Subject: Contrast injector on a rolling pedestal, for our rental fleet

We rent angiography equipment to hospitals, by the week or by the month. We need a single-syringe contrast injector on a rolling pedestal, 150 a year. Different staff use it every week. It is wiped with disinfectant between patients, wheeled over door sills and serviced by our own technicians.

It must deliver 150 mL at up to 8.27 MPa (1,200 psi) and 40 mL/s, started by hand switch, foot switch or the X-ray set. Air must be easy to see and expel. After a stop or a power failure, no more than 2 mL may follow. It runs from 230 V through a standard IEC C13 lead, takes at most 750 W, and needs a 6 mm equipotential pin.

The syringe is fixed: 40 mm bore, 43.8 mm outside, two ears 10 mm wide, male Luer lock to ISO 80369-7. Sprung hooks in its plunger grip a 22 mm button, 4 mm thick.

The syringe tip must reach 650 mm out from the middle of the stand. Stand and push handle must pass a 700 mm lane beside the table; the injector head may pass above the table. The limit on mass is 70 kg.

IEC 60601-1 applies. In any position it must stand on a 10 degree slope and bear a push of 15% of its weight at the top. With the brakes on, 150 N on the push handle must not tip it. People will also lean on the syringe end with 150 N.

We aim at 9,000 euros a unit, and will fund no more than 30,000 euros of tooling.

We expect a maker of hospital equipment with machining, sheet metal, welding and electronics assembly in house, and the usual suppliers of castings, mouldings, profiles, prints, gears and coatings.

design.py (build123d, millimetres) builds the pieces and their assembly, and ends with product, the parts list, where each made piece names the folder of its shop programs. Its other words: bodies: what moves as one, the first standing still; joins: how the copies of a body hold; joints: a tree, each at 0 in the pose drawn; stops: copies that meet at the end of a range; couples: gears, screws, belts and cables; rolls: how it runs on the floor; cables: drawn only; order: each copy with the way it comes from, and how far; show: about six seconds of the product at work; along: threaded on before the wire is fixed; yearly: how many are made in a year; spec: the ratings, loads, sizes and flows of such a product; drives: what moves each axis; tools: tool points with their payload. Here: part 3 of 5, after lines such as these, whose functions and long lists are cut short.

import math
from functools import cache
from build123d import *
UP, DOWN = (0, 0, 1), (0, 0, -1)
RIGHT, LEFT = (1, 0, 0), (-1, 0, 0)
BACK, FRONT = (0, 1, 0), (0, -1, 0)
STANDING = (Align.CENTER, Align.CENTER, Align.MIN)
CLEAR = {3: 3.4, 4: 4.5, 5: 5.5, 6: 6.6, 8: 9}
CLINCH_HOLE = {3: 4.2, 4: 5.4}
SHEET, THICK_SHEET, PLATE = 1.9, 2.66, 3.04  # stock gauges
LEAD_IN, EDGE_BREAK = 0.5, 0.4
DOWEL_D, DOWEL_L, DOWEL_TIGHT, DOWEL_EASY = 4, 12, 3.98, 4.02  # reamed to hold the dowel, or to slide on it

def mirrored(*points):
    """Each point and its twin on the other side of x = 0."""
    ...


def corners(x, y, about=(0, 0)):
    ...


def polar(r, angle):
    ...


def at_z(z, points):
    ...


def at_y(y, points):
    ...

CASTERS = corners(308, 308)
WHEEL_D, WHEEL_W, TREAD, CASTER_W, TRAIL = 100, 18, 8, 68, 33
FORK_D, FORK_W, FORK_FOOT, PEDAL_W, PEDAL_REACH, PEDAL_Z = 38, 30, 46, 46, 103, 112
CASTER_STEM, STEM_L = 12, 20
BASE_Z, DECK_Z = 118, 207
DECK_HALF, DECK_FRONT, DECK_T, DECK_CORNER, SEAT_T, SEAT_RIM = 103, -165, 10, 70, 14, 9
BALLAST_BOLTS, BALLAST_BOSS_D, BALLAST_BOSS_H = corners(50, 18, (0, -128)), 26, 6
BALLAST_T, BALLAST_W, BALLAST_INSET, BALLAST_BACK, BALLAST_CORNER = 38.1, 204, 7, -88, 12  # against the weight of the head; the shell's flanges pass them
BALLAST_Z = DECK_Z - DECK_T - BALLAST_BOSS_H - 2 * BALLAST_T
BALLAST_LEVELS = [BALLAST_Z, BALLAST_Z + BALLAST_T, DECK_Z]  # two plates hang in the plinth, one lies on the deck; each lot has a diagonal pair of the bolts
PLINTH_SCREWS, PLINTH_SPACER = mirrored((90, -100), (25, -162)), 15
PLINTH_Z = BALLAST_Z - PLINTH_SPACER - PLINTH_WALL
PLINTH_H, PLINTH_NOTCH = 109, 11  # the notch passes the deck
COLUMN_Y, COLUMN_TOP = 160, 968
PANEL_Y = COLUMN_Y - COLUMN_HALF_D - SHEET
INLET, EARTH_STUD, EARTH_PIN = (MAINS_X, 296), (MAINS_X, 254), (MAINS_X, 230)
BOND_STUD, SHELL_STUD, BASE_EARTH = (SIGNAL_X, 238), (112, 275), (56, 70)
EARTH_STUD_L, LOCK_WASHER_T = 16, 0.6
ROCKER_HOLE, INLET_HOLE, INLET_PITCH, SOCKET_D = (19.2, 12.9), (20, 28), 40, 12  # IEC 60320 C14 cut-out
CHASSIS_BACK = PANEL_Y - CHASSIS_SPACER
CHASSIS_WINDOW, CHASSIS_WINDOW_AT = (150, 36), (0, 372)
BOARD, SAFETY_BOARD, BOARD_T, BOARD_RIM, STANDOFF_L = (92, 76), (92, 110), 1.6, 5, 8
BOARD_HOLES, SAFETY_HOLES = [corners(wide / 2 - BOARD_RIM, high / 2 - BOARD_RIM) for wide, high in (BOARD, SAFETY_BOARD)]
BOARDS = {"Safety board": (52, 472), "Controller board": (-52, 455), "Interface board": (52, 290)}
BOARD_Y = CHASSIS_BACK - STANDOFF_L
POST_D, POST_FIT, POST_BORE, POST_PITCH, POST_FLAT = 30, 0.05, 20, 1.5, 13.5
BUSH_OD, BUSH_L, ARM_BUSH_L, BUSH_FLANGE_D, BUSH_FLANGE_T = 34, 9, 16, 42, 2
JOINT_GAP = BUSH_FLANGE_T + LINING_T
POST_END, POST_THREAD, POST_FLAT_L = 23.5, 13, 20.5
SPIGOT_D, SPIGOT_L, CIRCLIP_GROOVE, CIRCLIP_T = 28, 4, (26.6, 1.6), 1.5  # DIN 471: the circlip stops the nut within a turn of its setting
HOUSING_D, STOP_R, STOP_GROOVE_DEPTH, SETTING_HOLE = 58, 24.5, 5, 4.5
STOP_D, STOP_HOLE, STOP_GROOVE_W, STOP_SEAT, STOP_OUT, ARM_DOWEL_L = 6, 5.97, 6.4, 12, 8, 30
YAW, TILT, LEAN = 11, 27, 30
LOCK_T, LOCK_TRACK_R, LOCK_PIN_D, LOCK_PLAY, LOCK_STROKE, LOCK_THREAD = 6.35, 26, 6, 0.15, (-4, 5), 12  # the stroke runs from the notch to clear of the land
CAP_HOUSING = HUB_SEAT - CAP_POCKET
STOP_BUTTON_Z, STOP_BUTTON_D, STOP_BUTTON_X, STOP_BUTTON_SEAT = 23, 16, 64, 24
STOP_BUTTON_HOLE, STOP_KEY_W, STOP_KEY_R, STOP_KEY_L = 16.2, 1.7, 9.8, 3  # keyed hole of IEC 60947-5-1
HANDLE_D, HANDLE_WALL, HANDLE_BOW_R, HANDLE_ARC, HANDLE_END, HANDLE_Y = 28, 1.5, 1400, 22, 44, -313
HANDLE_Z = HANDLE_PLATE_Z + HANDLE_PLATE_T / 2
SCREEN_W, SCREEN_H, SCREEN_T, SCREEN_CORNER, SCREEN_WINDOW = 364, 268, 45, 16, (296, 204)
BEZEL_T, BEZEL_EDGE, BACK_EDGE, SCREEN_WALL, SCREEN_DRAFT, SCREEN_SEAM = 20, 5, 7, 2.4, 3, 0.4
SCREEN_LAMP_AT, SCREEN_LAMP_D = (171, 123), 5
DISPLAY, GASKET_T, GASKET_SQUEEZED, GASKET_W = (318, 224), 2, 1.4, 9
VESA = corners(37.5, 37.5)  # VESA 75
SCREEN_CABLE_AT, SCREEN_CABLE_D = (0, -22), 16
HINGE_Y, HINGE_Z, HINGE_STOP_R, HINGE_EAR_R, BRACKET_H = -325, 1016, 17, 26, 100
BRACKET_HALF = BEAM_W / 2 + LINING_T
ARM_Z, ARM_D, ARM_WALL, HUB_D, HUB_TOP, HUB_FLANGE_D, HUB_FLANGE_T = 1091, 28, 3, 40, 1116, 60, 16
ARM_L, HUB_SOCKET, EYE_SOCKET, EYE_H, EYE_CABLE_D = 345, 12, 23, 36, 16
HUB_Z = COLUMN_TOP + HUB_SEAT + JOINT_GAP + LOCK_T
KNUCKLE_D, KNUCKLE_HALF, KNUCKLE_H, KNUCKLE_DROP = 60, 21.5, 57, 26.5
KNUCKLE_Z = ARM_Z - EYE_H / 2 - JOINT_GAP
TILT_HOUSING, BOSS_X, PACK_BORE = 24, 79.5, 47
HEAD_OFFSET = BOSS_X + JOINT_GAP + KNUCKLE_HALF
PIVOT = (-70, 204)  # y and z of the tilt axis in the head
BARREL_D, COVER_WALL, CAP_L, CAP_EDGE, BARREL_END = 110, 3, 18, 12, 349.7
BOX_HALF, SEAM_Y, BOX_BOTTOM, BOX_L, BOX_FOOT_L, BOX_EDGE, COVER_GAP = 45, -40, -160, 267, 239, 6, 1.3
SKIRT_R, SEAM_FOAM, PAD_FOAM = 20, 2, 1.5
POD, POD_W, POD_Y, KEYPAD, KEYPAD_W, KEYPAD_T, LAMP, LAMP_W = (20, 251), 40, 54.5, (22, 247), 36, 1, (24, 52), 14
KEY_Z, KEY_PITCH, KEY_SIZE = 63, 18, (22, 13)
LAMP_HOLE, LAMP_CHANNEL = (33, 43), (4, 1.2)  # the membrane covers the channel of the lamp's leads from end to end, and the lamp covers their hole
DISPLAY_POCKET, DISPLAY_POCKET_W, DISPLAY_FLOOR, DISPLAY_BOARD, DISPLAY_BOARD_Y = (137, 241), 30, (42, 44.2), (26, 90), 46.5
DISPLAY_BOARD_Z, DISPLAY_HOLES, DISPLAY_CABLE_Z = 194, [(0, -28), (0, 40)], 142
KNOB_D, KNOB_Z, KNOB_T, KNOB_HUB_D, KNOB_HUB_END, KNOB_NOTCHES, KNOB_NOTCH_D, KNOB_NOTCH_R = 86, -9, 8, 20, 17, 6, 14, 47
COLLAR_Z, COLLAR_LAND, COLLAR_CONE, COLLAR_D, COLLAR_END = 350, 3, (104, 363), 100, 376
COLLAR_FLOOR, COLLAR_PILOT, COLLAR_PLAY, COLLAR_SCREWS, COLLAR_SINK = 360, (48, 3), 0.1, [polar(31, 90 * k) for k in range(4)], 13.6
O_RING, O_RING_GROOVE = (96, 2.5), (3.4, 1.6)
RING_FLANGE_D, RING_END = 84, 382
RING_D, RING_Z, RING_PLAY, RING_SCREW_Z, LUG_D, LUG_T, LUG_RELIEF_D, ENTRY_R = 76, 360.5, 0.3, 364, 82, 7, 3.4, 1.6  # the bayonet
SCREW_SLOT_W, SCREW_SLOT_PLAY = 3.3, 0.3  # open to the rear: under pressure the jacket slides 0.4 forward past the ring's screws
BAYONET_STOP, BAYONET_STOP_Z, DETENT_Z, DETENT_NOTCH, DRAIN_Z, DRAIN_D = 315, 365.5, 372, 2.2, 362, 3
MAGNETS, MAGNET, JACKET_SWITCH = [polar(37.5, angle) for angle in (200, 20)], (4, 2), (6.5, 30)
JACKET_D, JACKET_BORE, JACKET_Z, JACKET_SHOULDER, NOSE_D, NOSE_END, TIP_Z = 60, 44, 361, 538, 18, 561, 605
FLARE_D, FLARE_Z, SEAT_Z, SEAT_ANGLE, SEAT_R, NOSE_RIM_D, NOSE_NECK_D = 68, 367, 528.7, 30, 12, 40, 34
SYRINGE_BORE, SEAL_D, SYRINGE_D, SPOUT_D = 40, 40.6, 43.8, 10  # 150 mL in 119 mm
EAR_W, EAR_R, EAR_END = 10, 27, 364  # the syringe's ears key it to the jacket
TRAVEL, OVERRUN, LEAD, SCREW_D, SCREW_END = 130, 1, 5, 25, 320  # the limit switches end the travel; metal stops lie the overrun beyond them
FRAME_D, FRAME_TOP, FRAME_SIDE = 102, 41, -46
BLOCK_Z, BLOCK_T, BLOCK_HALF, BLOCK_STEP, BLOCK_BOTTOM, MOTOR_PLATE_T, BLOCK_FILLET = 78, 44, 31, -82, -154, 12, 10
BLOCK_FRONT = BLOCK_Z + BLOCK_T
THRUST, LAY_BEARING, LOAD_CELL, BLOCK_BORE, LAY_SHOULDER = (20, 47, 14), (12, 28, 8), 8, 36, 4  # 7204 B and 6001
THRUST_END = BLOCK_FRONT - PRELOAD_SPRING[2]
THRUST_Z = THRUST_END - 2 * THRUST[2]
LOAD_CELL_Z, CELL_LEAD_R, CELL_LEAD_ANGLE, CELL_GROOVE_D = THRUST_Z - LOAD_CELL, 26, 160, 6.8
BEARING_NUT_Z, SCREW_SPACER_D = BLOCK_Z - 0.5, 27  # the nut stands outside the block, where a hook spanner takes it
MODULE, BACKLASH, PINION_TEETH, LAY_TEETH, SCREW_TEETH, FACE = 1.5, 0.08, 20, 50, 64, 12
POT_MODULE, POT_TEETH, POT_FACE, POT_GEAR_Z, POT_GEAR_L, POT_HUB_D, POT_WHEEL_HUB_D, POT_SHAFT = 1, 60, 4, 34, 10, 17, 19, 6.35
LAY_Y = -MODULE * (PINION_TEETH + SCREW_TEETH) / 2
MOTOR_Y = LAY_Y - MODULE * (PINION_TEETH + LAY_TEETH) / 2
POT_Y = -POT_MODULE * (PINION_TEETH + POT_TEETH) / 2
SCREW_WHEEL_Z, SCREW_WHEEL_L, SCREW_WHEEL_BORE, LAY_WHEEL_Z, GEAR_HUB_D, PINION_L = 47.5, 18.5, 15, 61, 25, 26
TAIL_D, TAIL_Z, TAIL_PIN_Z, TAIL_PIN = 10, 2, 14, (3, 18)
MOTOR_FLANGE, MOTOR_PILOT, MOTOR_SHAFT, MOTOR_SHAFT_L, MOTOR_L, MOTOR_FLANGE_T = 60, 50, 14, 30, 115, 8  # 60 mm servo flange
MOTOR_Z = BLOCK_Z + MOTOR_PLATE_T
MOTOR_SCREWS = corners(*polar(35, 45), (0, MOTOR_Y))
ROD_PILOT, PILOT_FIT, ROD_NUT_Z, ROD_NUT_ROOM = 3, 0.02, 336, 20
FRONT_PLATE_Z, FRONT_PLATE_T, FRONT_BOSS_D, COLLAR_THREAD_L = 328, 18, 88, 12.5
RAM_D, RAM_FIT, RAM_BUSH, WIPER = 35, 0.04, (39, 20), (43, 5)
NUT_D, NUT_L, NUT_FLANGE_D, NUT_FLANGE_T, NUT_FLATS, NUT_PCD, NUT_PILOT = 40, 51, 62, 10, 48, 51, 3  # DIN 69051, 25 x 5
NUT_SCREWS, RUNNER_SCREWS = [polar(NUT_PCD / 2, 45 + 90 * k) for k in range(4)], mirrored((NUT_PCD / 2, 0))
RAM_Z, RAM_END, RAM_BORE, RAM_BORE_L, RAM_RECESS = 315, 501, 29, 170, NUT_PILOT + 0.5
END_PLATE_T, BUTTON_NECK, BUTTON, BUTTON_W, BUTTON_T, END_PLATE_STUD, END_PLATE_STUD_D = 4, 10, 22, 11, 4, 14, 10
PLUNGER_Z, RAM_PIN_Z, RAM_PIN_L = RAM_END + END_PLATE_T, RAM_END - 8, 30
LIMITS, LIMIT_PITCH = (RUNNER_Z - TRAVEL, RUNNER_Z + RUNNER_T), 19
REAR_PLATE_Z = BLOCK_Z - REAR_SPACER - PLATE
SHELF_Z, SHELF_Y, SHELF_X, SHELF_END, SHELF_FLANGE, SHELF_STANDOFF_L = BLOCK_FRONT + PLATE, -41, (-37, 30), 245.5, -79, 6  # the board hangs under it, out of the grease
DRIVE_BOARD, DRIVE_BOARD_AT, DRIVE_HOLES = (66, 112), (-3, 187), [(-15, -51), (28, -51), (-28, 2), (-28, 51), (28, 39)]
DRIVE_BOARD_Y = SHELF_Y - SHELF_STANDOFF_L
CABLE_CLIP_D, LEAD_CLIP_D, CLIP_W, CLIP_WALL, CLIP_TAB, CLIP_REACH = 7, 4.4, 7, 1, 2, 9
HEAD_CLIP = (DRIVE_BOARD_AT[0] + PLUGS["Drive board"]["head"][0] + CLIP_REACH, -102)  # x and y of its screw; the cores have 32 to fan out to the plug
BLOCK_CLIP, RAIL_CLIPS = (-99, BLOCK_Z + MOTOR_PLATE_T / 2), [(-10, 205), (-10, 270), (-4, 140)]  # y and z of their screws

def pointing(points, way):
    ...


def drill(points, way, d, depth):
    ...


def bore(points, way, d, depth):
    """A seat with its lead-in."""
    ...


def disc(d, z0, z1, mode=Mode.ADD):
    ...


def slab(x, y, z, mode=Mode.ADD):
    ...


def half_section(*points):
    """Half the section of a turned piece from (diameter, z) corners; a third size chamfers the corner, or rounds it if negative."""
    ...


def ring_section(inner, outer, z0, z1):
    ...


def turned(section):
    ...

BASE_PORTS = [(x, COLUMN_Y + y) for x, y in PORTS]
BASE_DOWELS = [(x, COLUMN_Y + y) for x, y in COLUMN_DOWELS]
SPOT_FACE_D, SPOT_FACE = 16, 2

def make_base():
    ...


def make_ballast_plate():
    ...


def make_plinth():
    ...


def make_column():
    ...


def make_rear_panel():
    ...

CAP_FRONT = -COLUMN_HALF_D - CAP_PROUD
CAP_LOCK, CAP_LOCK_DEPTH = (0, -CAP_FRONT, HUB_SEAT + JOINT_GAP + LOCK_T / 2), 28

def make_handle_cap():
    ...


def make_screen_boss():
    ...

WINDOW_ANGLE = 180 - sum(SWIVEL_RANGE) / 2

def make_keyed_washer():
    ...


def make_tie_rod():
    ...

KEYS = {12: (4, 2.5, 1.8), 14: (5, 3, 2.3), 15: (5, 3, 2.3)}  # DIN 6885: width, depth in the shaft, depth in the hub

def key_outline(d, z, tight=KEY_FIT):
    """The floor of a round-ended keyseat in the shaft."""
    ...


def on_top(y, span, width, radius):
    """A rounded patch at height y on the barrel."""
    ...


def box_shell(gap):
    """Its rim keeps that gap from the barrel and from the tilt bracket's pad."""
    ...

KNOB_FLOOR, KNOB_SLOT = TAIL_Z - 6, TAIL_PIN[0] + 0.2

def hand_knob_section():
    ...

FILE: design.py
KNOB_NOTCH_AT = [polar(KNOB_NOTCH_R, 360 * k / KNOB_NOTCHES + 10) for k in range(KNOB_NOTCHES)]


def make_hand_knob():
    with BuildPart() as knob:
        revolve(hand_knob_section(), Axis.Z)
        drill(at_z(KNOB_Z, KNOB_NOTCH_AT), UP, KNOB_NOTCH_D, KNOB_T)
        slab((-KNOB_HUB_D, KNOB_HUB_D), (-KNOB_SLOT / 2, KNOB_SLOT / 2), (TAIL_PIN_Z - 2, KNOB_HUB_END), Mode.SUBTRACT)  # drives the screw's cross pin
    return knob.part


LUG_END, COLLAR_BORE = RING_Z + LUG_T, RING_D + RING_PLAY
LUG_GROOVE_END, RING_FLANGE_Z = LUG_END + 0.1, COLLAR_END + 0.2
O_RING_MEAN = sum(O_RING)
SWITCH_POCKET = (JACKET_SWITCH[0] + 0.5, FRONT_PLATE_Z + JACKET_SWITCH[1] + 0.5 - COLLAR_Z)


def quadrants(d, inset, turn=0):
    """Two opposite quarters of a disc, less a margin along their straight sides."""
    with BuildSketch() as pair:
        with Locations(Rot(0, 0, turn - 45), Rot(0, 0, turn + 135)), Locations((inset, inset)):
            Rectangle(d, d, align=Align.MIN)
        Circle(d / 2, mode=Mode.INTERSECT)
    return pair.sketch


def lug_entries():
    with BuildSketch() as entries:
        add(quadrants(RING_FLANGE_D, DOWEL_D / 2 - RING_PLAY, 90))
        fillet(entries.vertices().sort_by_distance((0, 0, 0))[2:], ENTRY_R)
    return entries.sketch


def radial(r, angle, z):
    """A point at that radius, and the way from it to the axis."""
    return [(*polar(r, angle), z)], (*polar(-1, angle), 0)


def collar_section():
    (pilot, pilot_l), wiper_z = COLLAR_PILOT, COLLAR_FLOOR - WIPER[1]
    return half_section((pilot, COLLAR_Z, LEAD_IN), (BARREL_D, COLLAR_Z, LEAD_IN), (BARREL_D, COLLAR_Z + COLLAR_LAND), COLLAR_CONE, (COLLAR_D, COLLAR_CONE[1]), (COLLAR_D, COLLAR_END, -2),
                        (COLLAR_BORE, COLLAR_END, LEAD_IN), (COLLAR_BORE, LUG_GROOVE_END), (RING_FLANGE_D, LUG_GROOVE_END), (RING_FLANGE_D, COLLAR_FLOOR), (WIPER[0], COLLAR_FLOOR, LEAD_IN),
                        (WIPER[0], wiper_z), (RAM_D + 1, wiper_z), (RAM_D + 1, COLLAR_Z + pilot_l), (pilot, COLLAR_Z + pilot_l))


def make_front_collar():
    """The socket of the bayonet: the lugs enter above and below, and a quarter turn brings them under its lips, from one side of the stop pin to the other."""
    with BuildPart() as collar:
        revolve(collar_section(), Axis.Z)
        extrude(Pos(0, 0, LUG_GROOVE_END) * lug_entries(), amount=COLLAR_END - LUG_GROOVE_END, dir=UP, mode=Mode.SUBTRACT)
        revolve(ring_section(O_RING_MEAN - O_RING_GROOVE[0], O_RING_MEAN + O_RING_GROOVE[0], COLLAR_Z, COLLAR_Z + O_RING_GROOVE[1]), Axis.Z, mode=Mode.SUBTRACT)
        with Locations(*at_z(COLLAR_FLOOR, COLLAR_SCREWS)):
            CounterSinkHole(CLEAR[6] / 2, COLLAR_SINK / 2, COLLAR_FLOOR - COLLAR_Z, counter_sink_angle=90)
        drill(at_z(COLLAR_Z, MAGNETS[:1]), UP, *SWITCH_POCKET)
        drill(*radial(BARREL_D / 2, BAYONET_STOP, BAYONET_STOP_Z), DOWEL_TIGHT, (BARREL_D - RING_D) / 2)
        drill(*radial(BARREL_D / 2, 0, DETENT_Z), 5, (BARREL_D - RING_D) / 2 + 1)
        drill(*radial(BARREL_D / 2, 270, DRAIN_Z), DRAIN_D, (BARREL_D - RING_D) / 2)  # vents and drains the room behind the plunger
    return collar.part


def seat_z(d, base_d, base_z):
    """Where a seat has narrowed to d."""
    return base_z + (base_d - d) / 2 / math.tan(math.radians(SEAT_ANGLE))


def cone_z(d, base_d, base_z):
    """Where a cone of 45 degrees has narrowed to d."""
    return base_z + (base_d - d) / 2


def flare(play=0):
    return [(d + play, seat_z(d + play, FLARE_D, FLARE_Z), *blend) for d, *blend in ((FLARE_D,), (JACKET_D, -SEAT_R))]


def jacket_ring_section():
    play = 0.1
    return half_section((FLARE_D + play, RING_Z, LEAD_IN), *flare(play), (JACKET_D + play, RING_END, LEAD_IN), (RING_FLANGE_D, RING_END, -2), (RING_FLANGE_D, RING_FLANGE_Z), (RING_D, RING_FLANGE_Z),
                        (RING_D, LUG_END), (LUG_D, LUG_END), (LUG_D, RING_Z, LEAD_IN))


LUG_ROOT, RING_RAMP, RING_RAMP_ARC = (DOWEL_D - LUG_RELIEF_D) / 2, 0.8, (60, 120)  # the ramp lifts the detent's ball
LUG_RELIEFS = [polar(RING_D / 2, turn + side * (45 - math.degrees(math.asin(2 * LUG_ROOT / RING_D)))) for turn in (0, 180) for side in (1, -1)]
RING_SCREW_R, RING_SCREW_L = FLARE_D / 2 - 3.3, 10


def lug_outline():
    with BuildSketch() as lugs:
        Circle(RING_D / 2)
        add(quadrants(LUG_D, DOWEL_D / 2))
        with Locations(*LUG_RELIEFS):
            Circle(LUG_RELIEF_D / 2, mode=Mode.SUBTRACT)
    return lugs.sketch


def make_jacket_ring():
    """The jacket's flare bears in it, and its two lugs take the thrust to the collar."""
    ramp = half_section((RING_D - 2 * RING_RAMP, RING_Z), (RING_D + 2, RING_Z), (RING_D + 2, RING_Z + RING_RAMP + 1))
    with BuildPart() as ring_:
        revolve(jacket_ring_section(), Axis.Z)
        with BuildSketch(Plane.XY.offset(RING_Z)):
            Circle(RING_FLANGE_D / 2)
            add(lug_outline(), mode=Mode.SUBTRACT)
        extrude(amount=LUG_T + 0.3, mode=Mode.SUBTRACT)
        for turn in (0, 180):
            revolve(Rot(0, 0, turn + RING_RAMP_ARC[0]) * ramp, Axis.Z, RING_RAMP_ARC[1] - RING_RAMP_ARC[0], mode=Mode.SUBTRACT)
            with Locations(*at_z(RING_Z, [polar(RING_D / 2 + 1, turn + end) for end in RING_RAMP_ARC])):
                Cone(RING_RAMP + 1, 0, RING_RAMP + 1, align=STANDING, mode=Mode.SUBTRACT)
            drill(*radial(LUG_D / 2, turn, RING_SCREW_Z), 3, (LUG_D - FLARE_D) / 2 + 1)
            drill(*radial(RING_D / 2, turn, DETENT_Z), DETENT_NOTCH, 1.5)
        drill(at_z(RING_Z, MAGNETS), UP, MAGNET[0] + 0.1, MAGNET[1] + 0.1)
    return ring_.part


JACKET_END, EAR_SLOT = cone_z(NOSE_NECK_D + 1, JACKET_D, JACKET_SHOULDER), (EAR_W + 0.4, EAR_END + 0.5)


def jacket_section():
    return half_section((JACKET_BORE, JACKET_Z, 1), (FLARE_D, JACKET_Z, LEAD_IN), *flare(), (JACKET_D, JACKET_SHOULDER, -6), (NOSE_NECK_D + 1, JACKET_END), (NOSE_NECK_D, JACKET_END),
                        (NOSE_NECK_D, seat_z(NOSE_NECK_D, JACKET_BORE, SEAT_Z)), (JACKET_BORE, SEAT_Z, -SEAT_R))


SCREW_SLOT_FLOOR = RING_SCREW_R - SCREW_SLOT_PLAY


def screw_slot():
    """On the floor of the slot in which one of the ring's set screws keys the jacket."""
    with BuildSketch(Plane.YZ.offset(SCREW_SLOT_FLOOR)) as slot:
        SlotCenterPoint((0, JACKET_Z), (0, RING_SCREW_Z), SCREW_SLOT_W)
    return slot.sketch

def make_pressure_jacket():
    """The syringe is loaded from behind."""
    with BuildPart() as jacket:
        revolve(jacket_section(), Axis.Z)
        slab((-EAR_SLOT[0] / 2, EAR_SLOT[0] / 2), (-FLARE_D, FLARE_D), (JACKET_Z, EAR_SLOT[1]), Mode.SUBTRACT)
        for turn in (0, 180):
            extrude(Rot(0, 0, turn) * screw_slot(), amount=FLARE_D / 2 - SCREW_SLOT_FLOOR, mode=Mode.SUBTRACT)
    return jacket.part


NOSE_Z, NOSE_MOUTH_D, NOSE_HOLE = seat_z(NOSE_RIM_D, JACKET_BORE, SEAT_Z), NOSE_RIM_D - 2, SPOUT_D + 1


def nose_retainer_section():
    neck = NOSE_NECK_D - 0.1
    return half_section((NOSE_MOUTH_D, NOSE_Z), (NOSE_RIM_D, NOSE_Z), (neck, seat_z(neck, JACKET_BORE, SEAT_Z)), *[(d, cone_z(d, JACKET_D, JACKET_SHOULDER)) for d in (neck, NOSE_D)],
                        (NOSE_D, NOSE_END, LEAD_IN), (NOSE_HOLE, NOSE_END), (NOSE_HOLE, cone_z(NOSE_HOLE, NOSE_MOUTH_D, NOSE_Z)))


def make_nose_retainer():
    """Smoked but see-through, so that air in the syringe's cone shows; it is bonded into the jacket's seat from inside."""
    with BuildPart() as nose:
        revolve(nose_retainer_section(), Axis.Z)
    return nose.part


# ---------------------------------------------------------------- circuit boards
def bare_board(size, holes, d=3.2):
    with BuildPart() as board:
        with BuildSketch():
            RectangleRounded(*size, 2)
            with Locations(*holes):
                Circle(d / 2, mode=Mode.SUBTRACT)
        extrude(amount=BOARD_T)
    return board.part


def make_safety_board():
    return bare_board(SAFETY_BOARD, SAFETY_HOLES)


def make_controller_board():
    return bare_board(BOARD, BOARD_HOLES)


def make_interface_board():
    return bare_board(BOARD, BOARD_HOLES)


def make_drive_board():
    return bare_board(DRIVE_BOARD, DRIVE_HOLES)


def make_display_board():
    return bare_board(DISPLAY_BOARD, DISPLAY_HOLES, 2.4)


# ---------------------------------------------------------------- standard parts; a screw's shank points down from z = 0
CAP_HEAD = {3: (5.5, 3), 4: (7, 4), 5: (8.5, 5), 6: (10, 6), 8: (13, 8)}  # ISO 4762
BUTTON_HEAD = {3: (5.7, 1.65), 4: (7.6, 2.2), 5: (9.5, 2.75), 8: (14, 4.4)}  # ISO 7380
NUTS = {3: (5.5, 2.4), 4: (7, 3.2), 6: (10, 5.2), 8: (13, 6.8), 10: (16, 5), 12: (18, 6), 16: (24, 8)}  # ISO 4032, from M10 ISO 4035
CLINCH_BODY, INSERT_L, SPACER_STUD = {3: (6.3, 1.5), 4: (7.9, 2)}, {3: 5, 4: 6}, 6


def hexagon(flats, z0, z1, mode=Mode.ADD):
    with BuildSketch(Plane.XY.offset(z0), mode=Mode.PRIVATE) as outline:
        RegularPolygon(flats / 2, 6, major_radius=False)
    extrude(outline.sketch, amount=z1 - z0, dir=UP, mode=mode)


def shank(d, length):
    return [(0, -length), (d, -length, 0.1 * d)]


@cache
def cap_screw(d, length):
    head, high = CAP_HEAD[d]
    with BuildPart() as screw:
        revolve(half_section(*shank(d, length), (d, 0), (head, 0), (head, high, 0.08 * d), (0, high)), Axis.Z)
        hexagon(0.8 * d, 0.45 * high, high, Mode.SUBTRACT)
    return screw.part


@cache
def button_screw(d, length):
    head, high = BUTTON_HEAD[d]
    with BuildPart() as screw:
        revolve(half_section(*shank(d, length), (d, 0), (head, 0), (head, 0.15 * high), (0.75 * head, 0.8 * high, -0.5 * d), (0.42 * head, high), (0, high)), Axis.Z)
        hexagon(0.62 * d, 0.35 * high, high, Mode.SUBTRACT)
    return screw.part


@cache
def countersunk_screw(d, length):
    with BuildPart() as screw:
        revolve(half_section(*shank(d, length), (d, -0.62 * d), (2.24 * d, 0), (0, 0)), Axis.Z)
        hexagon(0.66 * d, -0.4 * d, 0, Mode.SUBTRACT)
    return screw.part


@cache
def set_screw(d, length):
    with BuildPart() as screw:
        revolve(half_section(*shank(d, length), (d, 0), (0, 0)), Axis.Z)
        hexagon(0.5 * d, -0.5 * d, 0, Mode.SUBTRACT)
    return screw.part


@cache
def tapping_screw():
    return turned(half_section((0, -6.5), (0.4, -6.5), (2.2, -4.7), (2.2, 0), (4.2, 0), (4.2, 1.8, -0.7), (0, 1.8)))


@cache
def nut(d, high=None):
    flats, usual = NUTS[d]
    with BuildPart() as body:
        hexagon(flats, 0, high or usual)
        disc(d, 0, high or usual, Mode.SUBTRACT)
    return body.part


@cache
def ring(inner, outer, high):
    return turned(ring_section(inner, outer, 0, high))


@cache
def pin(d, length):
    return turned(half_section((0, 0), (d, 0, 0.3), (d, length, 0.3), (0, length)))


@cache
def clinch_nut(d):
    body, high = CLINCH_BODY[d]
    return turned(half_section((d, -0.9), (CLINCH_HOLE[d], -0.9), (CLINCH_HOLE[d], 0), (body, 0), (body, high), (d, high)))


@cache
def insert(d):
    return turned(ring_section(d, d + 1, -INSERT_L[d], 0))


@cache
def hex_spacer(length):
    """M4, male at z = 0 and female at the top."""
    with BuildPart() as spacer:
        hexagon(7, 0, length)
        disc(4, -SPACER_STUD, 0)
        disc(4, length - 10, length, Mode.SUBTRACT)
    return spacer.part


def e_clip(groove, outer, t):
    with BuildPart() as clip:
        disc(outer, 0, t)
        disc(groove, 0, t, Mode.SUBTRACT)
        with BuildSketch():
            Polygon((0, -0.42 * groove), (outer, -0.7 * groove), (outer, 0.7 * groove), (0, 0.42 * groove), align=None)
        extrude(amount=t, mode=Mode.SUBTRACT)
    return clip.part


def parallel_key(d, z):
    with BuildPart() as key:
        extrude(key_outline(d, z, 0), amount=KEYS[d][0], dir=RIGHT)
    return key.part


@cache
def disc_spring(inner, outer, t, high):
    return turned(half_section((inner, high - t), (outer - 2, 0), (outer, 0), (outer, t), (inner + 2, high), (inner, high)))


@cache
def wave_spring(inner, outer, high, t, waves=4):
    pitch, low, top = 360 / waves, t / 2, high - t / 2
    with BuildPart(mode=Mode.PRIVATE) as wave:
        for share, z in ((0, low), (0.15, low), (0.5, top), (0.65, top), (1, low)):
            with BuildSketch(Plane.XZ.rotated((0, 0, share * pitch))), Locations(((inner + outer) / 4, z)):
                Rectangle(outer - inner, t)
        loft(ruled=True)
    with BuildPart() as spring:
        with PolarLocations(0, waves):
            add(wave.part)
        revolve(ring_section(inner, outer, -t, high + t), Axis.Z, mode=Mode.INTERSECT)
    return spring.part


@cache
def circlip():
    """DIN 471, for a shaft of 28."""
    r, band, lug, gap = CIRCLIP_GROOVE[0] / 2, 3.2, 4.7, 4
    with BuildPart() as clip:
        with BuildSketch():
            Circle(r + band)
            RectangleRounded(r + lug, gap + 2 * lug, 1.5, align=(Align.MAX, Align.CENTER))
            Circle(r, mode=Mode.SUBTRACT)
            Rectangle(2 * r, gap, align=(Align.MAX, Align.CENTER), mode=Mode.SUBTRACT)
            with Locations(*[(-r - lug / 2, side * (gap + lug) / 2) for side in (1, -1)]):
                Circle(1, mode=Mode.SUBTRACT)
        extrude(amount=CIRCLIP_T)
    return clip.part


@cache
def lock_washer(d):
    with BuildPart() as washer:
        revolve(ring_section(d + 0.3, 2 * d, 0, LOCK_WASHER_T), Axis.Z)
        with PolarLocations(d, 10):
            Box(d / 3, 0.6, LOCK_WASHER_T, align=STANDING, mode=Mode.SUBTRACT)
    return washer.part


@cache
def cable_clip(d):
    """Its screw stands on the origin; the cable runs along y, on the side of +x."""
    r = d / 2 + CLIP_WALL
    with BuildPart() as clip:
        with BuildSketch(Plane.XZ):
            with Locations((-CLIP_W / 2, 0)):
                Rectangle(CLIP_REACH + CLIP_W / 2, CLIP_TAB, align=Align.MIN)
            with Locations((CLIP_REACH, r)):
                Circle(r)
                Circle(d / 2, mode=Mode.SUBTRACT)
        extrude(amount=CLIP_W / 2, both=True)
        disc(CLEAR[3], 0, CLIP_TAB, Mode.SUBTRACT)
    return clip.part


def o_ring(inner, cord):
    with BuildPart() as seal:
        Torus((inner + cord) / 2, cord / 2)
    return seal.part


@cache
def slotted_nut(d, outer, high, face):
    with BuildPart() as body:
        revolve(half_section((d, 0), (face, 0), (outer, 1), (outer, high), (d, high)), Axis.Z)
        with PolarLocations(outer / 2, 4):
            Box(4, 5, 2 * high, mode=Mode.SUBTRACT)
    return body.part


@cache
def flanged_bush(length):
    return turned(half_section((POST_D, -BUSH_FLANGE_T), (BUSH_FLANGE_D, -BUSH_FLANGE_T), (BUSH_FLANGE_D, 0), (BUSH_OD, 0), (BUSH_OD, length - BUSH_FLANGE_T, 0.4), (POST_D, length - BUSH_FLANGE_T)))


@cache
def outer_ring(inner, land, outer, width):
    return turned(half_section((inner, 0.3), (land, 0.3), (land, 0), (outer, 0), (outer, width), (land, width), (land, width - 0.3), (inner, width - 0.3)))


# ---------------------------------------------------------------- bought units of the stand
AXLE, SWIVEL_PIN, STEM_COLLAR = (0, TRAIL, WHEEL_D / 2), 14, 4
WHEEL_X = CASTER_W / 2 - WHEEL_W
FORK_TOP = BASE_Z - STEM_COLLAR


def across(d, x0, x1, mode=Mode.ADD):
    """A cylinder on the wheel's axle."""
    with Locations(*pointing([(x0, *AXLE[1:])], RIGHT)):
        Cylinder(d / 2, x1 - x0, align=STANDING, mode=mode)


def caster_stem():
    return turned(half_section((0, FORK_TOP - 25), (SWIVEL_PIN, FORK_TOP - 25), (SWIVEL_PIN, FORK_TOP), (FORK_D - 4, FORK_TOP), (FORK_D - 4, BASE_Z), (CASTER_STEM, BASE_Z),
                               (CASTER_STEM, BASE_Z + STEM_L, 1), (0, BASE_Z + STEM_L)))


def caster_fork():
    with BuildPart() as fork:
        revolve(half_section((0, FORK_FOOT - 20), (FORK_D, FORK_FOOT - 20, -16), (FORK_D, FORK_TOP, -2), (0, FORK_TOP)), Axis.Z)
        across(WHEEL_D - 10, -FORK_W / 2, FORK_W / 2)
        slab((-FORK_W / 2, FORK_W / 2), (0, 2 * TRAIL - 4), (AXLE[2], PEDAL_Z - 10))
        for side in (1, -1):
            across(WHEEL_D + 3, *sorted((side * FORK_W / 2, side * CASTER_W)), Mode.SUBTRACT)
        across(10.1, -FORK_W, FORK_W, Mode.SUBTRACT)
        disc(SWIVEL_PIN + 0.1, FORK_TOP - 25.1, FORK_TOP, Mode.SUBTRACT)
    return fork.part


def caster_pedal():
    low, root = PEDAL_Z - 10, FORK_D / 2 + 1
    with BuildPart() as pedal:
        with BuildSketch(Plane.YZ):
            Polygon((root, low), (2 * TRAIL - 4, low), (2 * TRAIL - 4, low - 12), (PEDAL_REACH, low + 1), (PEDAL_REACH, PEDAL_Z - 4), (2 * TRAIL, PEDAL_Z - 2), (root, PEDAL_Z - 2), align=None)
        extrude(amount=PEDAL_W / 2, both=True)
        fillet(pedal.edges().filter_by(Axis.Z).group_by(Axis.Y)[-1], 8)
        for side in (1, -1):
            across(WHEEL_D + 5, *sorted((side * FORK_W / 2, side * CASTER_W)), Mode.SUBTRACT)
    return pedal.part


def caster_wheels():
    """The twin wheels on their axle, along z."""
    rim, face = WHEEL_D - 2 * TREAD, CASTER_W / 2
    return turned(half_section((0, -face), (rim, -face, -2), (rim, -WHEEL_X), (10, -WHEEL_X), (10, WHEEL_X), (rim, WHEEL_X), (rim, face, -2), (0, face)))


def caster_tyre():
    rim, width = WHEEL_D - 2 * TREAD, WHEEL_W - 2
    return turned(half_section((rim, 0), (WHEEL_D, 0, -3), (WHEEL_D, width, -3), (rim, width)))


DISPLAY_FACE, DISPLAY_BACK = -SCREEN_WALL - GASKET_SQUEEZED, SCREEN_WALL - SCREEN_T


def touch_display():
    with BuildPart() as display:
        slab((-DISPLAY[0] / 2, DISPLAY[0] / 2), (-DISPLAY[1] / 2, DISPLAY[1] / 2), (DISPLAY_FACE - 14, DISPLAY_FACE))
        with BuildSketch(Plane.XY.offset(DISPLAY_FACE)):
            RectangleRounded(SCREEN_WINDOW[0] - 1, SCREEN_WINDOW[1] - 1, 3)
        extrude(amount=-DISPLAY_FACE - 1)
        slab((-110, 110), (-75, 75), (DISPLAY_BACK, DISPLAY_FACE - 14))  # the computer
        drill(at_z(DISPLAY_BACK, VESA), UP, 4, 9)
        drill(at_z(DISPLAY_BACK, [SCREEN_CABLE_AT]), UP, SCREEN_CABLE_D - 2, 6)
    return display.part


SCREEN_LAMP_L = 9


def screen_lamp():
    return turned(half_section((0, -SCREEN_LAMP_L), (SCREEN_LAMP_D + 0.8, -SCREEN_LAMP_L), (SCREEN_LAMP_D + 0.8, -SCREEN_WALL), (SCREEN_LAMP_D, -SCREEN_WALL), (SCREEN_LAMP_D, -0.2, -1), (0, -0.2)))


STRIP_Y, STRIP_H, MAINS_LANES = CHASSIS_BACK + 15, 4, (-46, -38)  # terminal strips


def power_supply(size, centre, screws, end):
    """Stands on the back of the chassis, with its terminal strip at the top (end = 1) or at the bottom."""
    (wide, deep, high), (x, z) = size, centre
    with BuildPart() as supply:
        slab((x - wide / 2, x + wide / 2), (CHASSIS_BACK, CHASSIS_BACK + deep), (z - high / 2, z + high / 2))
        slab((x - wide / 2 + 1, x + wide / 2 - 1), (STRIP_Y - 7, STRIP_Y + 7), (z + end * high / 2, z + end * (high / 2 + STRIP_H)))
        drill(at_y(CHASSIS_BACK, screws), BACK, 4, 6)
    return supply.part


# panel parts: the panel's outer face is z = 0, their bodies lie below it
ROCKER_TABS, FUSE_TABS, INLET_TABS = corners(5, 3.5), [(3.5, -3), (3.5, 3)], [(5, 8), (-5, 8), (0, -8)]
ROCKER_DEEP, FUSE_DEEP, INLET_DEEP, SOCKET_DEEP, READER_DEEP, TAB_L, FLANGE_T = 12, 32, 36, 18, 32, 6, 3


def tabs(points, deep):
    with Locations(*at_z(-deep - TAB_L, points)):
        Box(0.8, 2.8, TAB_L, align=STANDING)


def rocker_switch():
    x, y = ROCKER_HOLE[0] / 2 - 0.1, ROCKER_HOLE[1] / 2 - 0.1
    with BuildPart() as switch:
        slab((-x - 1, x + 1), (-y - 1.2, y + 1.2), (0, 2))
        slab((-x, x), (-y, y), (-ROCKER_DEEP, 0))
        with BuildSketch(Plane.XZ):
            Polygon((-8, 2), (8, 2), (8, 5), (-8, 2.2), align=None)
            Polygon((-x, -SHEET - 4), (x, -SHEET - 4), (x + 0.5, -SHEET), (-x - 0.5, -SHEET), align=None)
        extrude(amount=5, both=True)
        tabs(ROCKER_TABS, ROCKER_DEEP)
    return switch.part


def fuse_holder():
    with BuildPart() as holder:
        revolve(half_section((0, -FUSE_DEEP), (11, -FUSE_DEEP), (11, -12), (SOCKET_D, -12), (SOCKET_D, 0), (16, 0), (16, 2), (13, 2), (13, 9, 0.5), (0, 9)), Axis.Z)
        slab((-5, 5), (-0.6, 0.6), (7.5, 9), Mode.SUBTRACT)
        tabs(FUSE_TABS, FUSE_DEEP)
    return holder.part


def flanged_unit(deep, mouth, mouth_deep):
    with BuildPart() as unit:
        with BuildSketch():
            RectangleRounded(INLET_HOLE[0] + 3, INLET_PITCH + 9, 4)
            with Locations((0, INLET_PITCH / 2), (0, -INLET_PITCH / 2)):
                Circle(CLEAR[3] / 2, mode=Mode.SUBTRACT)
        extrude(amount=FLANGE_T)
        with BuildSketch():
            RectangleRounded(INLET_HOLE[0] - 0.4, INLET_HOLE[1] - 0.4, 2)
        extrude(amount=-deep)
        slab((-mouth[0] / 2, mouth[0] / 2), (-mouth[1] / 2, mouth[1] / 2), (FLANGE_T - mouth_deep, FLANGE_T), Mode.SUBTRACT)
    return unit.part


def mains_inlet():
    with BuildPart() as inlet:
        add(flanged_unit(INLET_DEEP, (16.3, 24.4), 17))  # IEC 60320 C14
        for x, y in ((-2, -7), (-2, 7), (2, 0)):
            slab((x - 2, x + 2), (y - 1, y + 1), (FLANGE_T - 17, 0))
        tabs(INLET_TABS, INLET_DEEP)
    return inlet.part


def round_socket(poles, key_angle):
    mouth, floor = 9, -6
    with BuildPart() as socket:
        revolve(half_section((0, -SOCKET_DEEP), (10, -SOCKET_DEEP), (10, -12), (SOCKET_D, -12), (SOCKET_D, 0), (16, 0), (16, FLANGE_T, 0.5), (mouth, FLANGE_T), (mouth, floor), (0, floor)), Axis.Z)
        drill(at_z(floor, [polar(2.2, 90 + 360 * k / poles) for k in range(poles)]), DOWN, 1, 4)
        with Locations(*[Rot(0, 0, 90 + side * key_angle / 2) * Pos(mouth / 2, 0, floor) for side in (1, -1)]):
            Box(1.6, 1.5, FLANGE_T - floor, align=STANDING, mode=Mode.SUBTRACT)
    return socket.part


def warmer_socket():
    """With its chromed cap screwed on."""
    return turned(half_section((0, -SOCKET_DEEP + 4), (10, -SOCKET_DEEP + 4), (10, -11), (SOCKET_D, -11), (SOCKET_D, 0), (17, 0), (17, 5), (20, 5), (20, 17, -3), (0, 17)))


def earth_pin():
    with BuildPart() as post:
        revolve(half_section(*shank(6, 12), (6, 22, -1.5), (0, 22)), Axis.Z)  # DIN 42801
        hexagon(12, 0, 5)
    return post.part


def grommet(hole, length):
    return turned(half_section((hole - 5, -length), (hole, -length, 0.8), (hole, 0), (hole + 6, 0), (hole + 6, 2, -1), (hole - 5, 2, -1)))


def hole_plug(hole):
    ribs = hole + 0.08
    return turned(half_section((0, -5), (ribs, -5, 0.5), (ribs, 0), (hole + 2, 0), (hole + 2, 1, -0.6), (0, 1)))


def edge_guard():
    """Lines the window in the chassis."""
    wide, high = CHASSIS_WINDOW
    with BuildPart() as guard:
        for grow, z0, z1, mode in ((3, 0, 1, Mode.ADD), (0, -SHEET - 1, 0, Mode.ADD), (-1, -SHEET - 1, 1, Mode.SUBTRACT)):
            with BuildSketch(Plane.XY.offset(z0)):
                RectangleRounded(wide + 2 * grow, high + 2 * grow, 10 + grow)
            extrude(amount=z1 - z0, mode=mode)
    return guard.part


STOP_NECK, STOP_DEEP = 18, 32


def stop_switch():
    with BuildPart() as switch:
        revolve(half_section((0, -STOP_DEEP), (15, -STOP_DEEP), (15, -17), (STOP_BUTTON_D, -17), (STOP_BUTTON_D, 0), (22, 0), (22, 5, 1), (17, 5), (17, STOP_NECK), (0, STOP_NECK)), Axis.Z)
        slab((0.1 - STOP_KEY_W / 2, STOP_KEY_W / 2 - 0.1), (0, STOP_KEY_R - 0.6), (0.5 - STOP_KEY_L, 0))
    return switch.part


def stop_mushroom():
    return turned(half_section((0, STOP_NECK), (26, STOP_NECK, -1), (24, STOP_NECK + 17, -6), (0, STOP_NECK + 17)))


LOCK_TIP, LOCK_HEX, LOCK_COLLAR = LOCK_TRACK_R + CAP_FRONT, (14, 6), (8, -12, -10)  # from the back of the column cap
LOCK_NOSE = LOCK_TIP + LOCK_STROKE[1]


def arm_lock():
    with BuildPart() as body:
        revolve(half_section(*shank(LOCK_THREAD, -LOCK_NOSE), (LOCK_THREAD, 0), (0, 0)), Axis.Z)
        hexagon(LOCK_HEX[0], 0, LOCK_HEX[1])
        disc(LOCK_PIN_D + 0.04, LOCK_NOSE, LOCK_HEX[1], Mode.SUBTRACT)
        disc(LOCK_COLLAR[0] + 0.1, LOCK_COLLAR[1] + LOCK_STROKE[0], LOCK_COLLAR[2] + LOCK_STROKE[1], Mode.SUBTRACT)
    return body.part


def arm_lock_pin():
    """With its knob; the spring inside presses it on the lock disc."""
    (collar, low, high), knob = LOCK_COLLAR, LOCK_HEX[1] - LOCK_STROKE[0]
    return turned(half_section((0, LOCK_TIP), (LOCK_PIN_D, LOCK_TIP, LEAD_IN), (LOCK_PIN_D, low), (collar, low), (collar, high), (LOCK_PIN_D, high), (LOCK_PIN_D, knob),
                               (12, knob), (12, knob + 5, -2), (20, knob + 5, -1), (20, knob + 11, -3), (0, knob + 11)))


# ---------------------------------------------------------------- bought units of the head
SCREW_KEY_Z, MOTOR_KEY_Z, SCREW_CLIP = SCREW_WHEEL_Z + SCREW_WHEEL_L / 2, MOTOR_Z - MOTOR_SHAFT_L + 9, (12, 23, 1.3)
TAIL_END, SCREW_NUT = POT_GEAR_Z + POT_GEAR_L, (20, 32, 6, 27)  # KM4
SCREW_THREAD = (BEARING_NUT_Z - SCREW_NUT[2] - 2, BEARING_NUT_Z + 2)


def ball_screw():
    seat, groove, shoulder = SCREW_WHEEL_BORE, SCREW_WHEEL_Z - SCREW_CLIP[2] - 0.05, SCREW_WHEEL_Z + SCREW_WHEEL_L
    with BuildPart() as screw:
        revolve(half_section((0, TAIL_Z + 10), (4, TAIL_Z + 10), (4, TAIL_Z), (TAIL_D, TAIL_Z, LEAD_IN), (TAIL_D, TAIL_END), (seat, TAIL_END, LEAD_IN), (seat, groove), (SCREW_CLIP[0], groove),
                             (SCREW_CLIP[0], SCREW_WHEEL_Z), (seat, SCREW_WHEEL_Z), (seat, shoulder), (18, shoulder), (18, SCREW_THREAD[0]), (THRUST[0], SCREW_THREAD[0], 0.6), (THRUST[0], THRUST_END),
                             (SCREW_D, THRUST_END), (SCREW_D, SCREW_END, 1.5), (0, SCREW_END)), Axis.Z)
        extrude(key_outline(seat, SCREW_KEY_Z), amount=KEYS[seat][0], dir=RIGHT, mode=Mode.SUBTRACT)
        drill([(-TAIL_D, 0, TAIL_PIN_Z)], RIGHT, TAIL_PIN[0], 2 * TAIL_D)
    return screw.part


def ball_nut():
    with BuildPart() as body:
        disc(NUT_FLANGE_D, RAM_Z - NUT_FLANGE_T, RAM_Z)
        slab((-NUT_FLANGE_D, NUT_FLANGE_D), (-NUT_FLATS / 2, NUT_FLATS / 2), (0, RAM_Z), Mode.INTERSECT)
        disc(NUT_D, RAM_Z - NUT_L, RAM_Z)
        disc(NUT_D - PILOT_FIT, RAM_Z, RAM_Z + NUT_PILOT)
        disc(SCREW_D + 0.2, 0, RAM_Z + NUT_PILOT, Mode.SUBTRACT)
        drill(at_z(RAM_Z, NUT_SCREWS + RUNNER_SCREWS), DOWN, CLEAR[6], NUT_FLANGE_T)
    return body.part


def load_cell():
    """The outlet of its lead lies in the block's groove, and clocks it."""
    with BuildPart() as cell:
        revolve(ring_section(38, THRUST[1] - 0.05, LOAD_CELL_Z, THRUST_Z), Axis.Z)
        with Locations(Rot(0, 0, CELL_LEAD_ANGLE)):
            slab((THRUST[1] / 2 - 1, CELL_LEAD_R + 2), (-1.9, 1.9), (LOAD_CELL_Z + 1, THRUST_Z - 1))
    return cell.part


MOTOR_END, ROTOR_D, ROTOR_L = MOTOR_Z + MOTOR_L, 30, 70


def motor_stator():
    screws = [(x, y - MOTOR_Y) for x, y in MOTOR_SCREWS]
    with BuildPart() as motor:
        with BuildSketch(Plane.XY.offset(MOTOR_Z)):
            RectangleRounded(MOTOR_FLANGE, MOTOR_FLANGE, 4)
        extrude(amount=MOTOR_L)
        with Locations(*at_z(MOTOR_Z + MOTOR_FLANGE_T, corners(MOTOR_FLANGE / 2, MOTOR_FLANGE / 2))):
            Box(21, 21, MOTOR_L, align=STANDING, mode=Mode.SUBTRACT)
        disc(MOTOR_PILOT - 0.02, MOTOR_Z - 3, MOTOR_Z)
        drill(at_z(MOTOR_Z, screws), UP, CLEAR[5], MOTOR_FLANGE_T)
        disc(MOTOR_SHAFT + 0.1, 0, MOTOR_Z + 12, Mode.SUBTRACT)
        disc(ROTOR_D + 0.1, MOTOR_Z + 11.9, MOTOR_Z + 12.1 + ROTOR_L, Mode.SUBTRACT)
    return motor.part


def motor_rotor():
    with BuildPart() as rotor:
        disc(MOTOR_SHAFT, MOTOR_Z - MOTOR_SHAFT_L, MOTOR_Z + 12)
        disc(ROTOR_D, MOTOR_Z + 12, MOTOR_Z + 12 + ROTOR_L)
        extrude(key_outline(MOTOR_SHAFT, MOTOR_KEY_Z), amount=KEYS[MOTOR_SHAFT][0], dir=RIGHT, mode=Mode.SUBTRACT)
    return rotor.part


POT_D, POT_L, POT_BUSH = 22, 19, 8.5


def pot_body():
    z = REAR_PLATE_Z
    return turned(half_section((0, z - POT_L), (POT_D, z - POT_L, 1), (POT_D, z), (10, z), (10, z + POT_BUSH), (POT_SHAFT + 0.1, z + POT_BUSH), (POT_SHAFT + 0.1, z - 4),
                               (12.1, z - 4), (12.1, z - 8.1), (0, z - 8.1)))


def pot_shaft():
    z = REAR_PLATE_Z
    return turned(half_section((0, z - 8), (12, z - 8), (12, z - 4.1), (POT_SHAFT, z - 4.1), (POT_SHAFT, TAIL_END, 0.3), (0, TAIL_END)))


LIMIT_BASE, LIMIT_L = 2.5, 25


def limit_switch():
    with BuildPart() as switch:
        slab((-LIMIT_L / 2, LIMIT_L / 2), (-3.2, 3.2), (0, LIMIT_BASE))
        slab((-6.2, 6.2), (-3.2, 3.2), (0, 11))
        slab((-2.5, 2.5), (-3.2, 3.2), (LIMIT_BASE + 1, 11), Mode.SUBTRACT)
        drill(at_z(0, mirrored((LIMIT_PITCH / 2, 0))), UP, 3.2, LIMIT_BASE)
    return switch.part


def keypad():
    """Membrane with a hole for the lamp's leads and four domed keys."""
    with BuildPart() as membrane:
        extrude(on_top(POD_Y, KEYPAD, KEYPAD_W, 6), amount=KEYPAD_T, dir=BACK)
        extrude(on_top(POD_Y, LAMP_HOLE, LAMP_CHANNEL[0], 1), amount=KEYPAD_T, dir=BACK, mode=Mode.SUBTRACT)
        for z in range(KEY_Z, KEY_Z + 4 * KEY_PITCH, KEY_PITCH):
            extrude(on_top(POD_Y + KEYPAD_T, (z, z + KEY_SIZE[1]), KEY_SIZE[0], 4), amount=0.5, dir=BACK)
    return membrane.part


def armed_lamp():
    with BuildPart() as lamp:
        extrude(on_top(POD_Y + KEYPAD_T, LAMP, LAMP_W, 6), amount=5, dir=BACK)
        fillet(lamp.faces().sort_by(Axis.Y)[-1].edges(), 3)
    return lamp.part


def box_gasket():
    """Foam tape along the whole rim of the lower box."""
    with BuildPart() as tape:
        add(box_shell(COVER_GAP - SEAM_FOAM))
        add(box_shell(COVER_GAP), mode=Mode.SUBTRACT)
    return tape.part


def pad_gasket():
    half, top = HOUSING_D / 2 + COVER_GAP - SEAM_FOAM, PIVOT[0] + HOUSING_D / 2
    with BuildPart() as tape:
        slab((BOX_HALF - COVER_WALL, BOX_HALF), (top, top + PAD_FOAM), (PIVOT[1] - half, PIVOT[1] + half))
    return tape.part


DETENT_BALL, DETENT_L, DETENT_R = 3, 12, RING_D / 2 + 0.2


def ball_detent():
    with BuildPart() as detent:
        disc(5, 0, DETENT_L)
        with Locations((0, 0, RING_D / 2 - DETENT_R + math.sqrt(DETENT_BALL**2 - DETENT_NOTCH**2) / 2)):
            Sphere(DETENT_BALL / 2)
        slab((-3, 3), (-0.4, 0.4), (DETENT_L - 1, DETENT_L), Mode.SUBTRACT)
    return detent.part


SHOULDER_Z, SHOULDER_R = cone_z(SYRINGE_D, NOSE_MOUTH_D, NOSE_Z), 10
LUER, LUER_LOCK = (4.45, 4, 7.5), (8, 2.5, 2.1)  # ISO 80369-7 male lock: root, tip and length of the taper; the collar's thread, its pitch, and how far the taper stands out


def syringe_barrel():
    rear, inside, (root, tip, length), (lock, _, proud) = COLLAR_FLOOR + 1, SHOULDER_Z - 0.8, LUER, LUER_LOCK
    with BuildPart() as barrel:
        revolve(half_section((SYRINGE_BORE, rear), (SYRINGE_D, rear), (SYRINGE_D, SHOULDER_Z, -SHOULDER_R), (SPOUT_D, cone_z(SPOUT_D, SYRINGE_D, SHOULDER_Z)), (SPOUT_D, NOSE_END + 2), (7, TIP_Z - length - 3),
                             (SPOUT_D, TIP_Z - length - 2), (SPOUT_D, TIP_Z - proud), (lock, TIP_Z - proud), (lock, TIP_Z - length), (root, TIP_Z - length), (tip, TIP_Z), (2.4, TIP_Z),
                             (4, cone_z(4, SYRINGE_BORE, inside)), (SYRINGE_BORE, inside, 2 - SHOULDER_R)), Axis.Z)
        for side in (1, -1):
            slab((-EAR_W / 2, EAR_W / 2), (side * (SYRINGE_BORE / 2 + 0.5), side * EAR_R), (COLLAR_FLOOR + 0.1, EAR_END))
    return barrel.part


CORE_D, CORE_END, SEAL_Z = 36, PLUNGER_Z + 20, PLUNGER_Z + 10
HOOK_W, HOOK_T, HOOK_L, HOOK_BARB, HOOK_LAND, HOOK_SLIT, HOOK_PLAY = 10, 1.8, 16, 1, 0.8, 1.2, 0.3  # they snap with 30 N; the seal holds the plunger with 60


def plunger_core():
    """Two sprung hooks snap over the ram's button wherever the ram meets the plunger; the jacket's quarter turn takes them off it again."""
    rear, catch, root = PLUNGER_Z + HOOK_PLAY, PLUNGER_Z + BUTTON_T - HOOK_PLAY, PLUNGER_Z + HOOK_L
    inner, barb, half = BUTTON / 2 + HOOK_PLAY, BUTTON / 2 - HOOK_BARB, HOOK_W / 2 + HOOK_SLIT
    with BuildPart() as core:
        disc(CORE_D, PLUNGER_Z, CORE_END)
        bore([(0, 0, PLUNGER_Z)], UP, 2 * inner, 2 * BUTTON_T + HOOK_PLAY)
        for side in (1, -1):
            slab((side * (inner - 2 * HOOK_SLIT), side * (inner + HOOK_T + HOOK_SLIT)), (-half, half), (PLUNGER_Z, root), Mode.SUBTRACT)
        with BuildSketch(Plane.XZ):
            Polygon((inner, rear), (inner + HOOK_T, rear), (inner + HOOK_T, root), (inner, root), (inner, catch), (barb, catch), (barb, catch - HOOK_LAND), align=None)
            mirror(about=Plane.YZ)
        extrude(amount=HOOK_W / 2, both=True)
    return core.part


def plunger_cover():
    edge = SHOULDER_Z - 1.8 - OVERRUN
    return turned(half_section((CORE_D, SEAL_Z), (SEAL_D, SEAL_Z, LEAD_IN), (SEAL_D, edge - 0.3, 2 - SHOULDER_R), (5, cone_z(5, SYRINGE_BORE, edge)), (0, cone_z(5, SYRINGE_BORE, edge)), (0, CORE_END), (CORE_D, CORE_END)))


# ---------------------------------------------------------------- where everything stands
def into(points, way, frame=Location()):
    """Places for screws whose shanks point that way."""
    return [frame * place for place in pointing(points, -Vector(way))]


def upon(points, way, frame=Location()):
    """Places for nuts and pins that stand out that way."""
    return [frame * place for place in pointing(points, way)]


def facing(origin, x_dir, z_dir):
    return Plane(origin, x_dir=x_dir, z_dir=z_dir).location


FLIP = Rot(0, 180, 0)
WORLD = Location()
FEET = [Pos(x, y) for x, y in CASTERS]
WHEELS = [foot * Pos(AXLE) * Rot(0, 90, 0) for foot in FEET]
COLUMN = Pos(0, COLUMN_Y)
CAP = COLUMN * Pos(0, 0, COLUMN_TOP)
PANEL_BACK = PANEL_Y + SHEET
PANEL_FACE = lambda x, z: facing((x, PANEL_BACK, z), LEFT, BACK)
BOARD_AT = {name: facing((x, BOARD_Y, z), RIGHT, FRONT) for name, (x, z) in BOARDS.items()}
SHELL_EARTH = facing((SHELL_STUD[0], PANEL_Y, SHELL_STUD[1]), RIGHT, FRONT)
STOP_AT = CAP * facing((STOP_BUTTON_X, 0, STOP_BUTTON_Z), BACK, RIGHT)
LOCK_AT = CAP * facing(CAP_LOCK, RIGHT, BACK)
HINGE_AT = Pos(0, COLUMN_Y + HINGE_Y, HINGE_Z) * Rot(0, 90, 0)
EAR_X, HINGE_SPRING = BRACKET_HALF + THICK_SHEET, (8.2, 18, 1, 1.15)  # squeezed 0.35: 1.4 kN, which holds 8 N m
HANDLE = Pos(0, HANDLE_Y, HANDLE_Z)
ARM = COLUMN * Rot(0, 0, YAW)
HUB = ARM * Pos(0, 0, HUB_Z) * Rot(180, 0, 0)
EYE = ARM * Pos(ARM_L, 0, ARM_Z - EYE_H / 2)

KNUCKLE = ARM * Pos(ARM_L, 0, KNUCKLE_Z)
WRIST = KNUCKLE * facing((0, -KNUCKLE_HALF, -KNUCKLE_DROP), UP, FRONT)
HEAD = KNUCKLE * Pos(0, -HEAD_OFFSET, -KNUCKLE_DROP) * Rot(0, TILT, 0) * facing((0, 0, 0), BACK, RIGHT) * Pos(0, -PIVOT[0], -PIVOT[1])
POSTS = [(HUB * Pos(0, 0, LOCK_T), CAP_HOUSING), (KNUCKLE * Rot(0, 0, WINDOW_ANGLE), EYE_H), (WRIST, TILT_HOUSING)]
BUSH_SEATS = [post * place for post, housing in POSTS for place in (Pos(0, 0, JOINT_GAP), Pos(0, 0, JOINT_GAP + housing) * FLIP)]
LINING_SEATS = [post * Pos(0, 0, z) for post, housing in POSTS for z in (0, JOINT_GAP + housing + BUSH_FLANGE_T)]
PACKS = [post * Pos(0, 0, 2 * JOINT_GAP + housing) for post, housing in POSTS]
CIRCLIP_Z = POST_END - JOINT_GAP - SPIGOT_L + CIRCLIP_GROOVE[1] - CIRCLIP_T
LAY = HEAD * Pos(0, LAY_Y) * Rot(0, 0, 180 / PINION_TEETH)
MOTOR = HEAD * Pos(0, MOTOR_Y)
ROTOR = MOTOR * Rot(0, 0, -90 / PINION_TEETH)
POT = HEAD * Pos(0, POT_Y)
POT_PINION = HEAD * Pos(0, 0, TAIL_END) * FLIP
POT_WHEEL = POT * Pos(0, 0, TAIL_END) * Rot(0, 0, 180 / POT_TEETH) * FLIP
PINION = ROTOR * Pos(0, 0, MOTOR_Z - MOTOR_SHAFT_L)
RAIL_AT = HEAD * facing((FRAME_SIDE - PLATE, 0, 0), BACK, RIGHT)
BOARD_AT["Drive board"] = HEAD * facing((DRIVE_BOARD_AT[0], DRIVE_BOARD_Y, DRIVE_BOARD_AT[1]), RIGHT, FRONT)
BOARD_AT["Display board"] = HEAD * facing((0, DISPLAY_BOARD_Y, DISPLAY_BOARD_Z), LEFT, BACK)
LAY_SEATS = [BLOCK_Z + LAY_SHOULDER, BLOCK_FRONT - LAY_BEARING[2]]
THRUST_SEATS = [THRUST_Z, THRUST_Z + THRUST[2]]
EARTH_STUDS = [PANEL_FACE(*at) * FLIP for at in (EARTH_STUD, BOND_STUD)]
EARTH_LAYERS = [SHEET + k * (LOCK_WASHER_T + NUTS[4][1]) for k in range(2)]  # a toothed washer and a nut each; the leads' lugs aren't drawn
CABLE_CLIPS = [HEAD * facing((*HEAD_CLIP, SHELF_END - SHEET), LEFT, DOWN), HEAD * facing((-BLOCK_HALF, *BLOCK_CLIP), FRONT, LEFT)]
LEAD_CLIPS = [RAIL_AT * Pos(*at, PLATE) * Rot(0, 0, turn) for at, turn in zip(RAIL_CLIPS, (180, 180, 270))]
OUTWARD = lambda r, angle, z: HEAD * Rot(0, 0, angle) * facing((r, 0, z), BACK, RIGHT)

if __name__ == "__main__":
    stem, fork, pedal, wheels, tyre = caster_stem(), caster_fork(), caster_pedal(), caster_wheels(), caster_tyre()
    ballast_plate, handle_cap, screen_boss, keyed_washer, tie_rod = make_ballast_plate(), make_handle_cap(), make_screen_boss(), make_keyed_washer(), make_tie_rod()
    dowel, stop_pin, standoff = pin(DOWEL_D, DOWEL_L), pin(STOP_D, STOP_SEAT + STOP_OUT), ring(3, CLINCH_HOLE[3], STANDOFF_L)
    assembly = Compound(children=[
        Pos(0, 0, BASE_Z) * make_base(),  # Base-1
        *[foot * stem for foot in FEET],  # Caster stem
        *[foot * fork for foot in FEET],  # Caster fork
        *[foot * pedal for foot in FEET],  # Caster pedal
        *[axle * wheels for axle in WHEELS],  # Caster wheels
        *[axle * side * Pos(0, 0, WHEEL_X) * tyre for axle in WHEELS for side in (WORLD, FLIP)],  # Caster tyre
        *[Pos(0, 0, z) * ballast_plate for z in BALLAST_LEVELS],  # Ballast plate
        *[place * cap_screw(8, 90) for place in into(at_z(BALLAST_Z, BALLAST_BOLTS[::3]), UP)],  # Ballast bolt
        *[place * cap_screw(8, 50) for place in into(at_z(DECK_Z + BALLAST_T, BALLAST_BOLTS[1:3]), DOWN)],  # Deck ballast bolt
        *[place * hex_spacer(PLINTH_SPACER) for place in upon(at_z(BALLAST_Z, PLINTH_SCREWS), DOWN)],  # Plinth spacer
        Pos(0, 0, PLINTH_Z + PLINTH_H) * FLIP * make_plinth(),  # Plinth-1
        *[place * button_screw(4, 10) for place in into(at_z(PLINTH_Z, PLINTH_SCREWS), UP)],  # Plinth screw
        COLUMN * Pos(0, 0, DECK_Z) * make_column(),  # Column-1
        *[place * dowel for z in (DECK_Z, COLUMN_TOP) for place in upon(at_z(z - DOWEL_L / 2, BASE_DOWELS), UP)],  # Column dowel
        *[place * cap_screw(8, 30) for place in into(at_z(DECK_Z - SEAT_T + SPOT_FACE, BASE_PORTS), UP)],  # Column bolt

        facing((0, PANEL_BACK, 0), RIGHT, FRONT) * make_rear_panel(),  # Rear panel-1
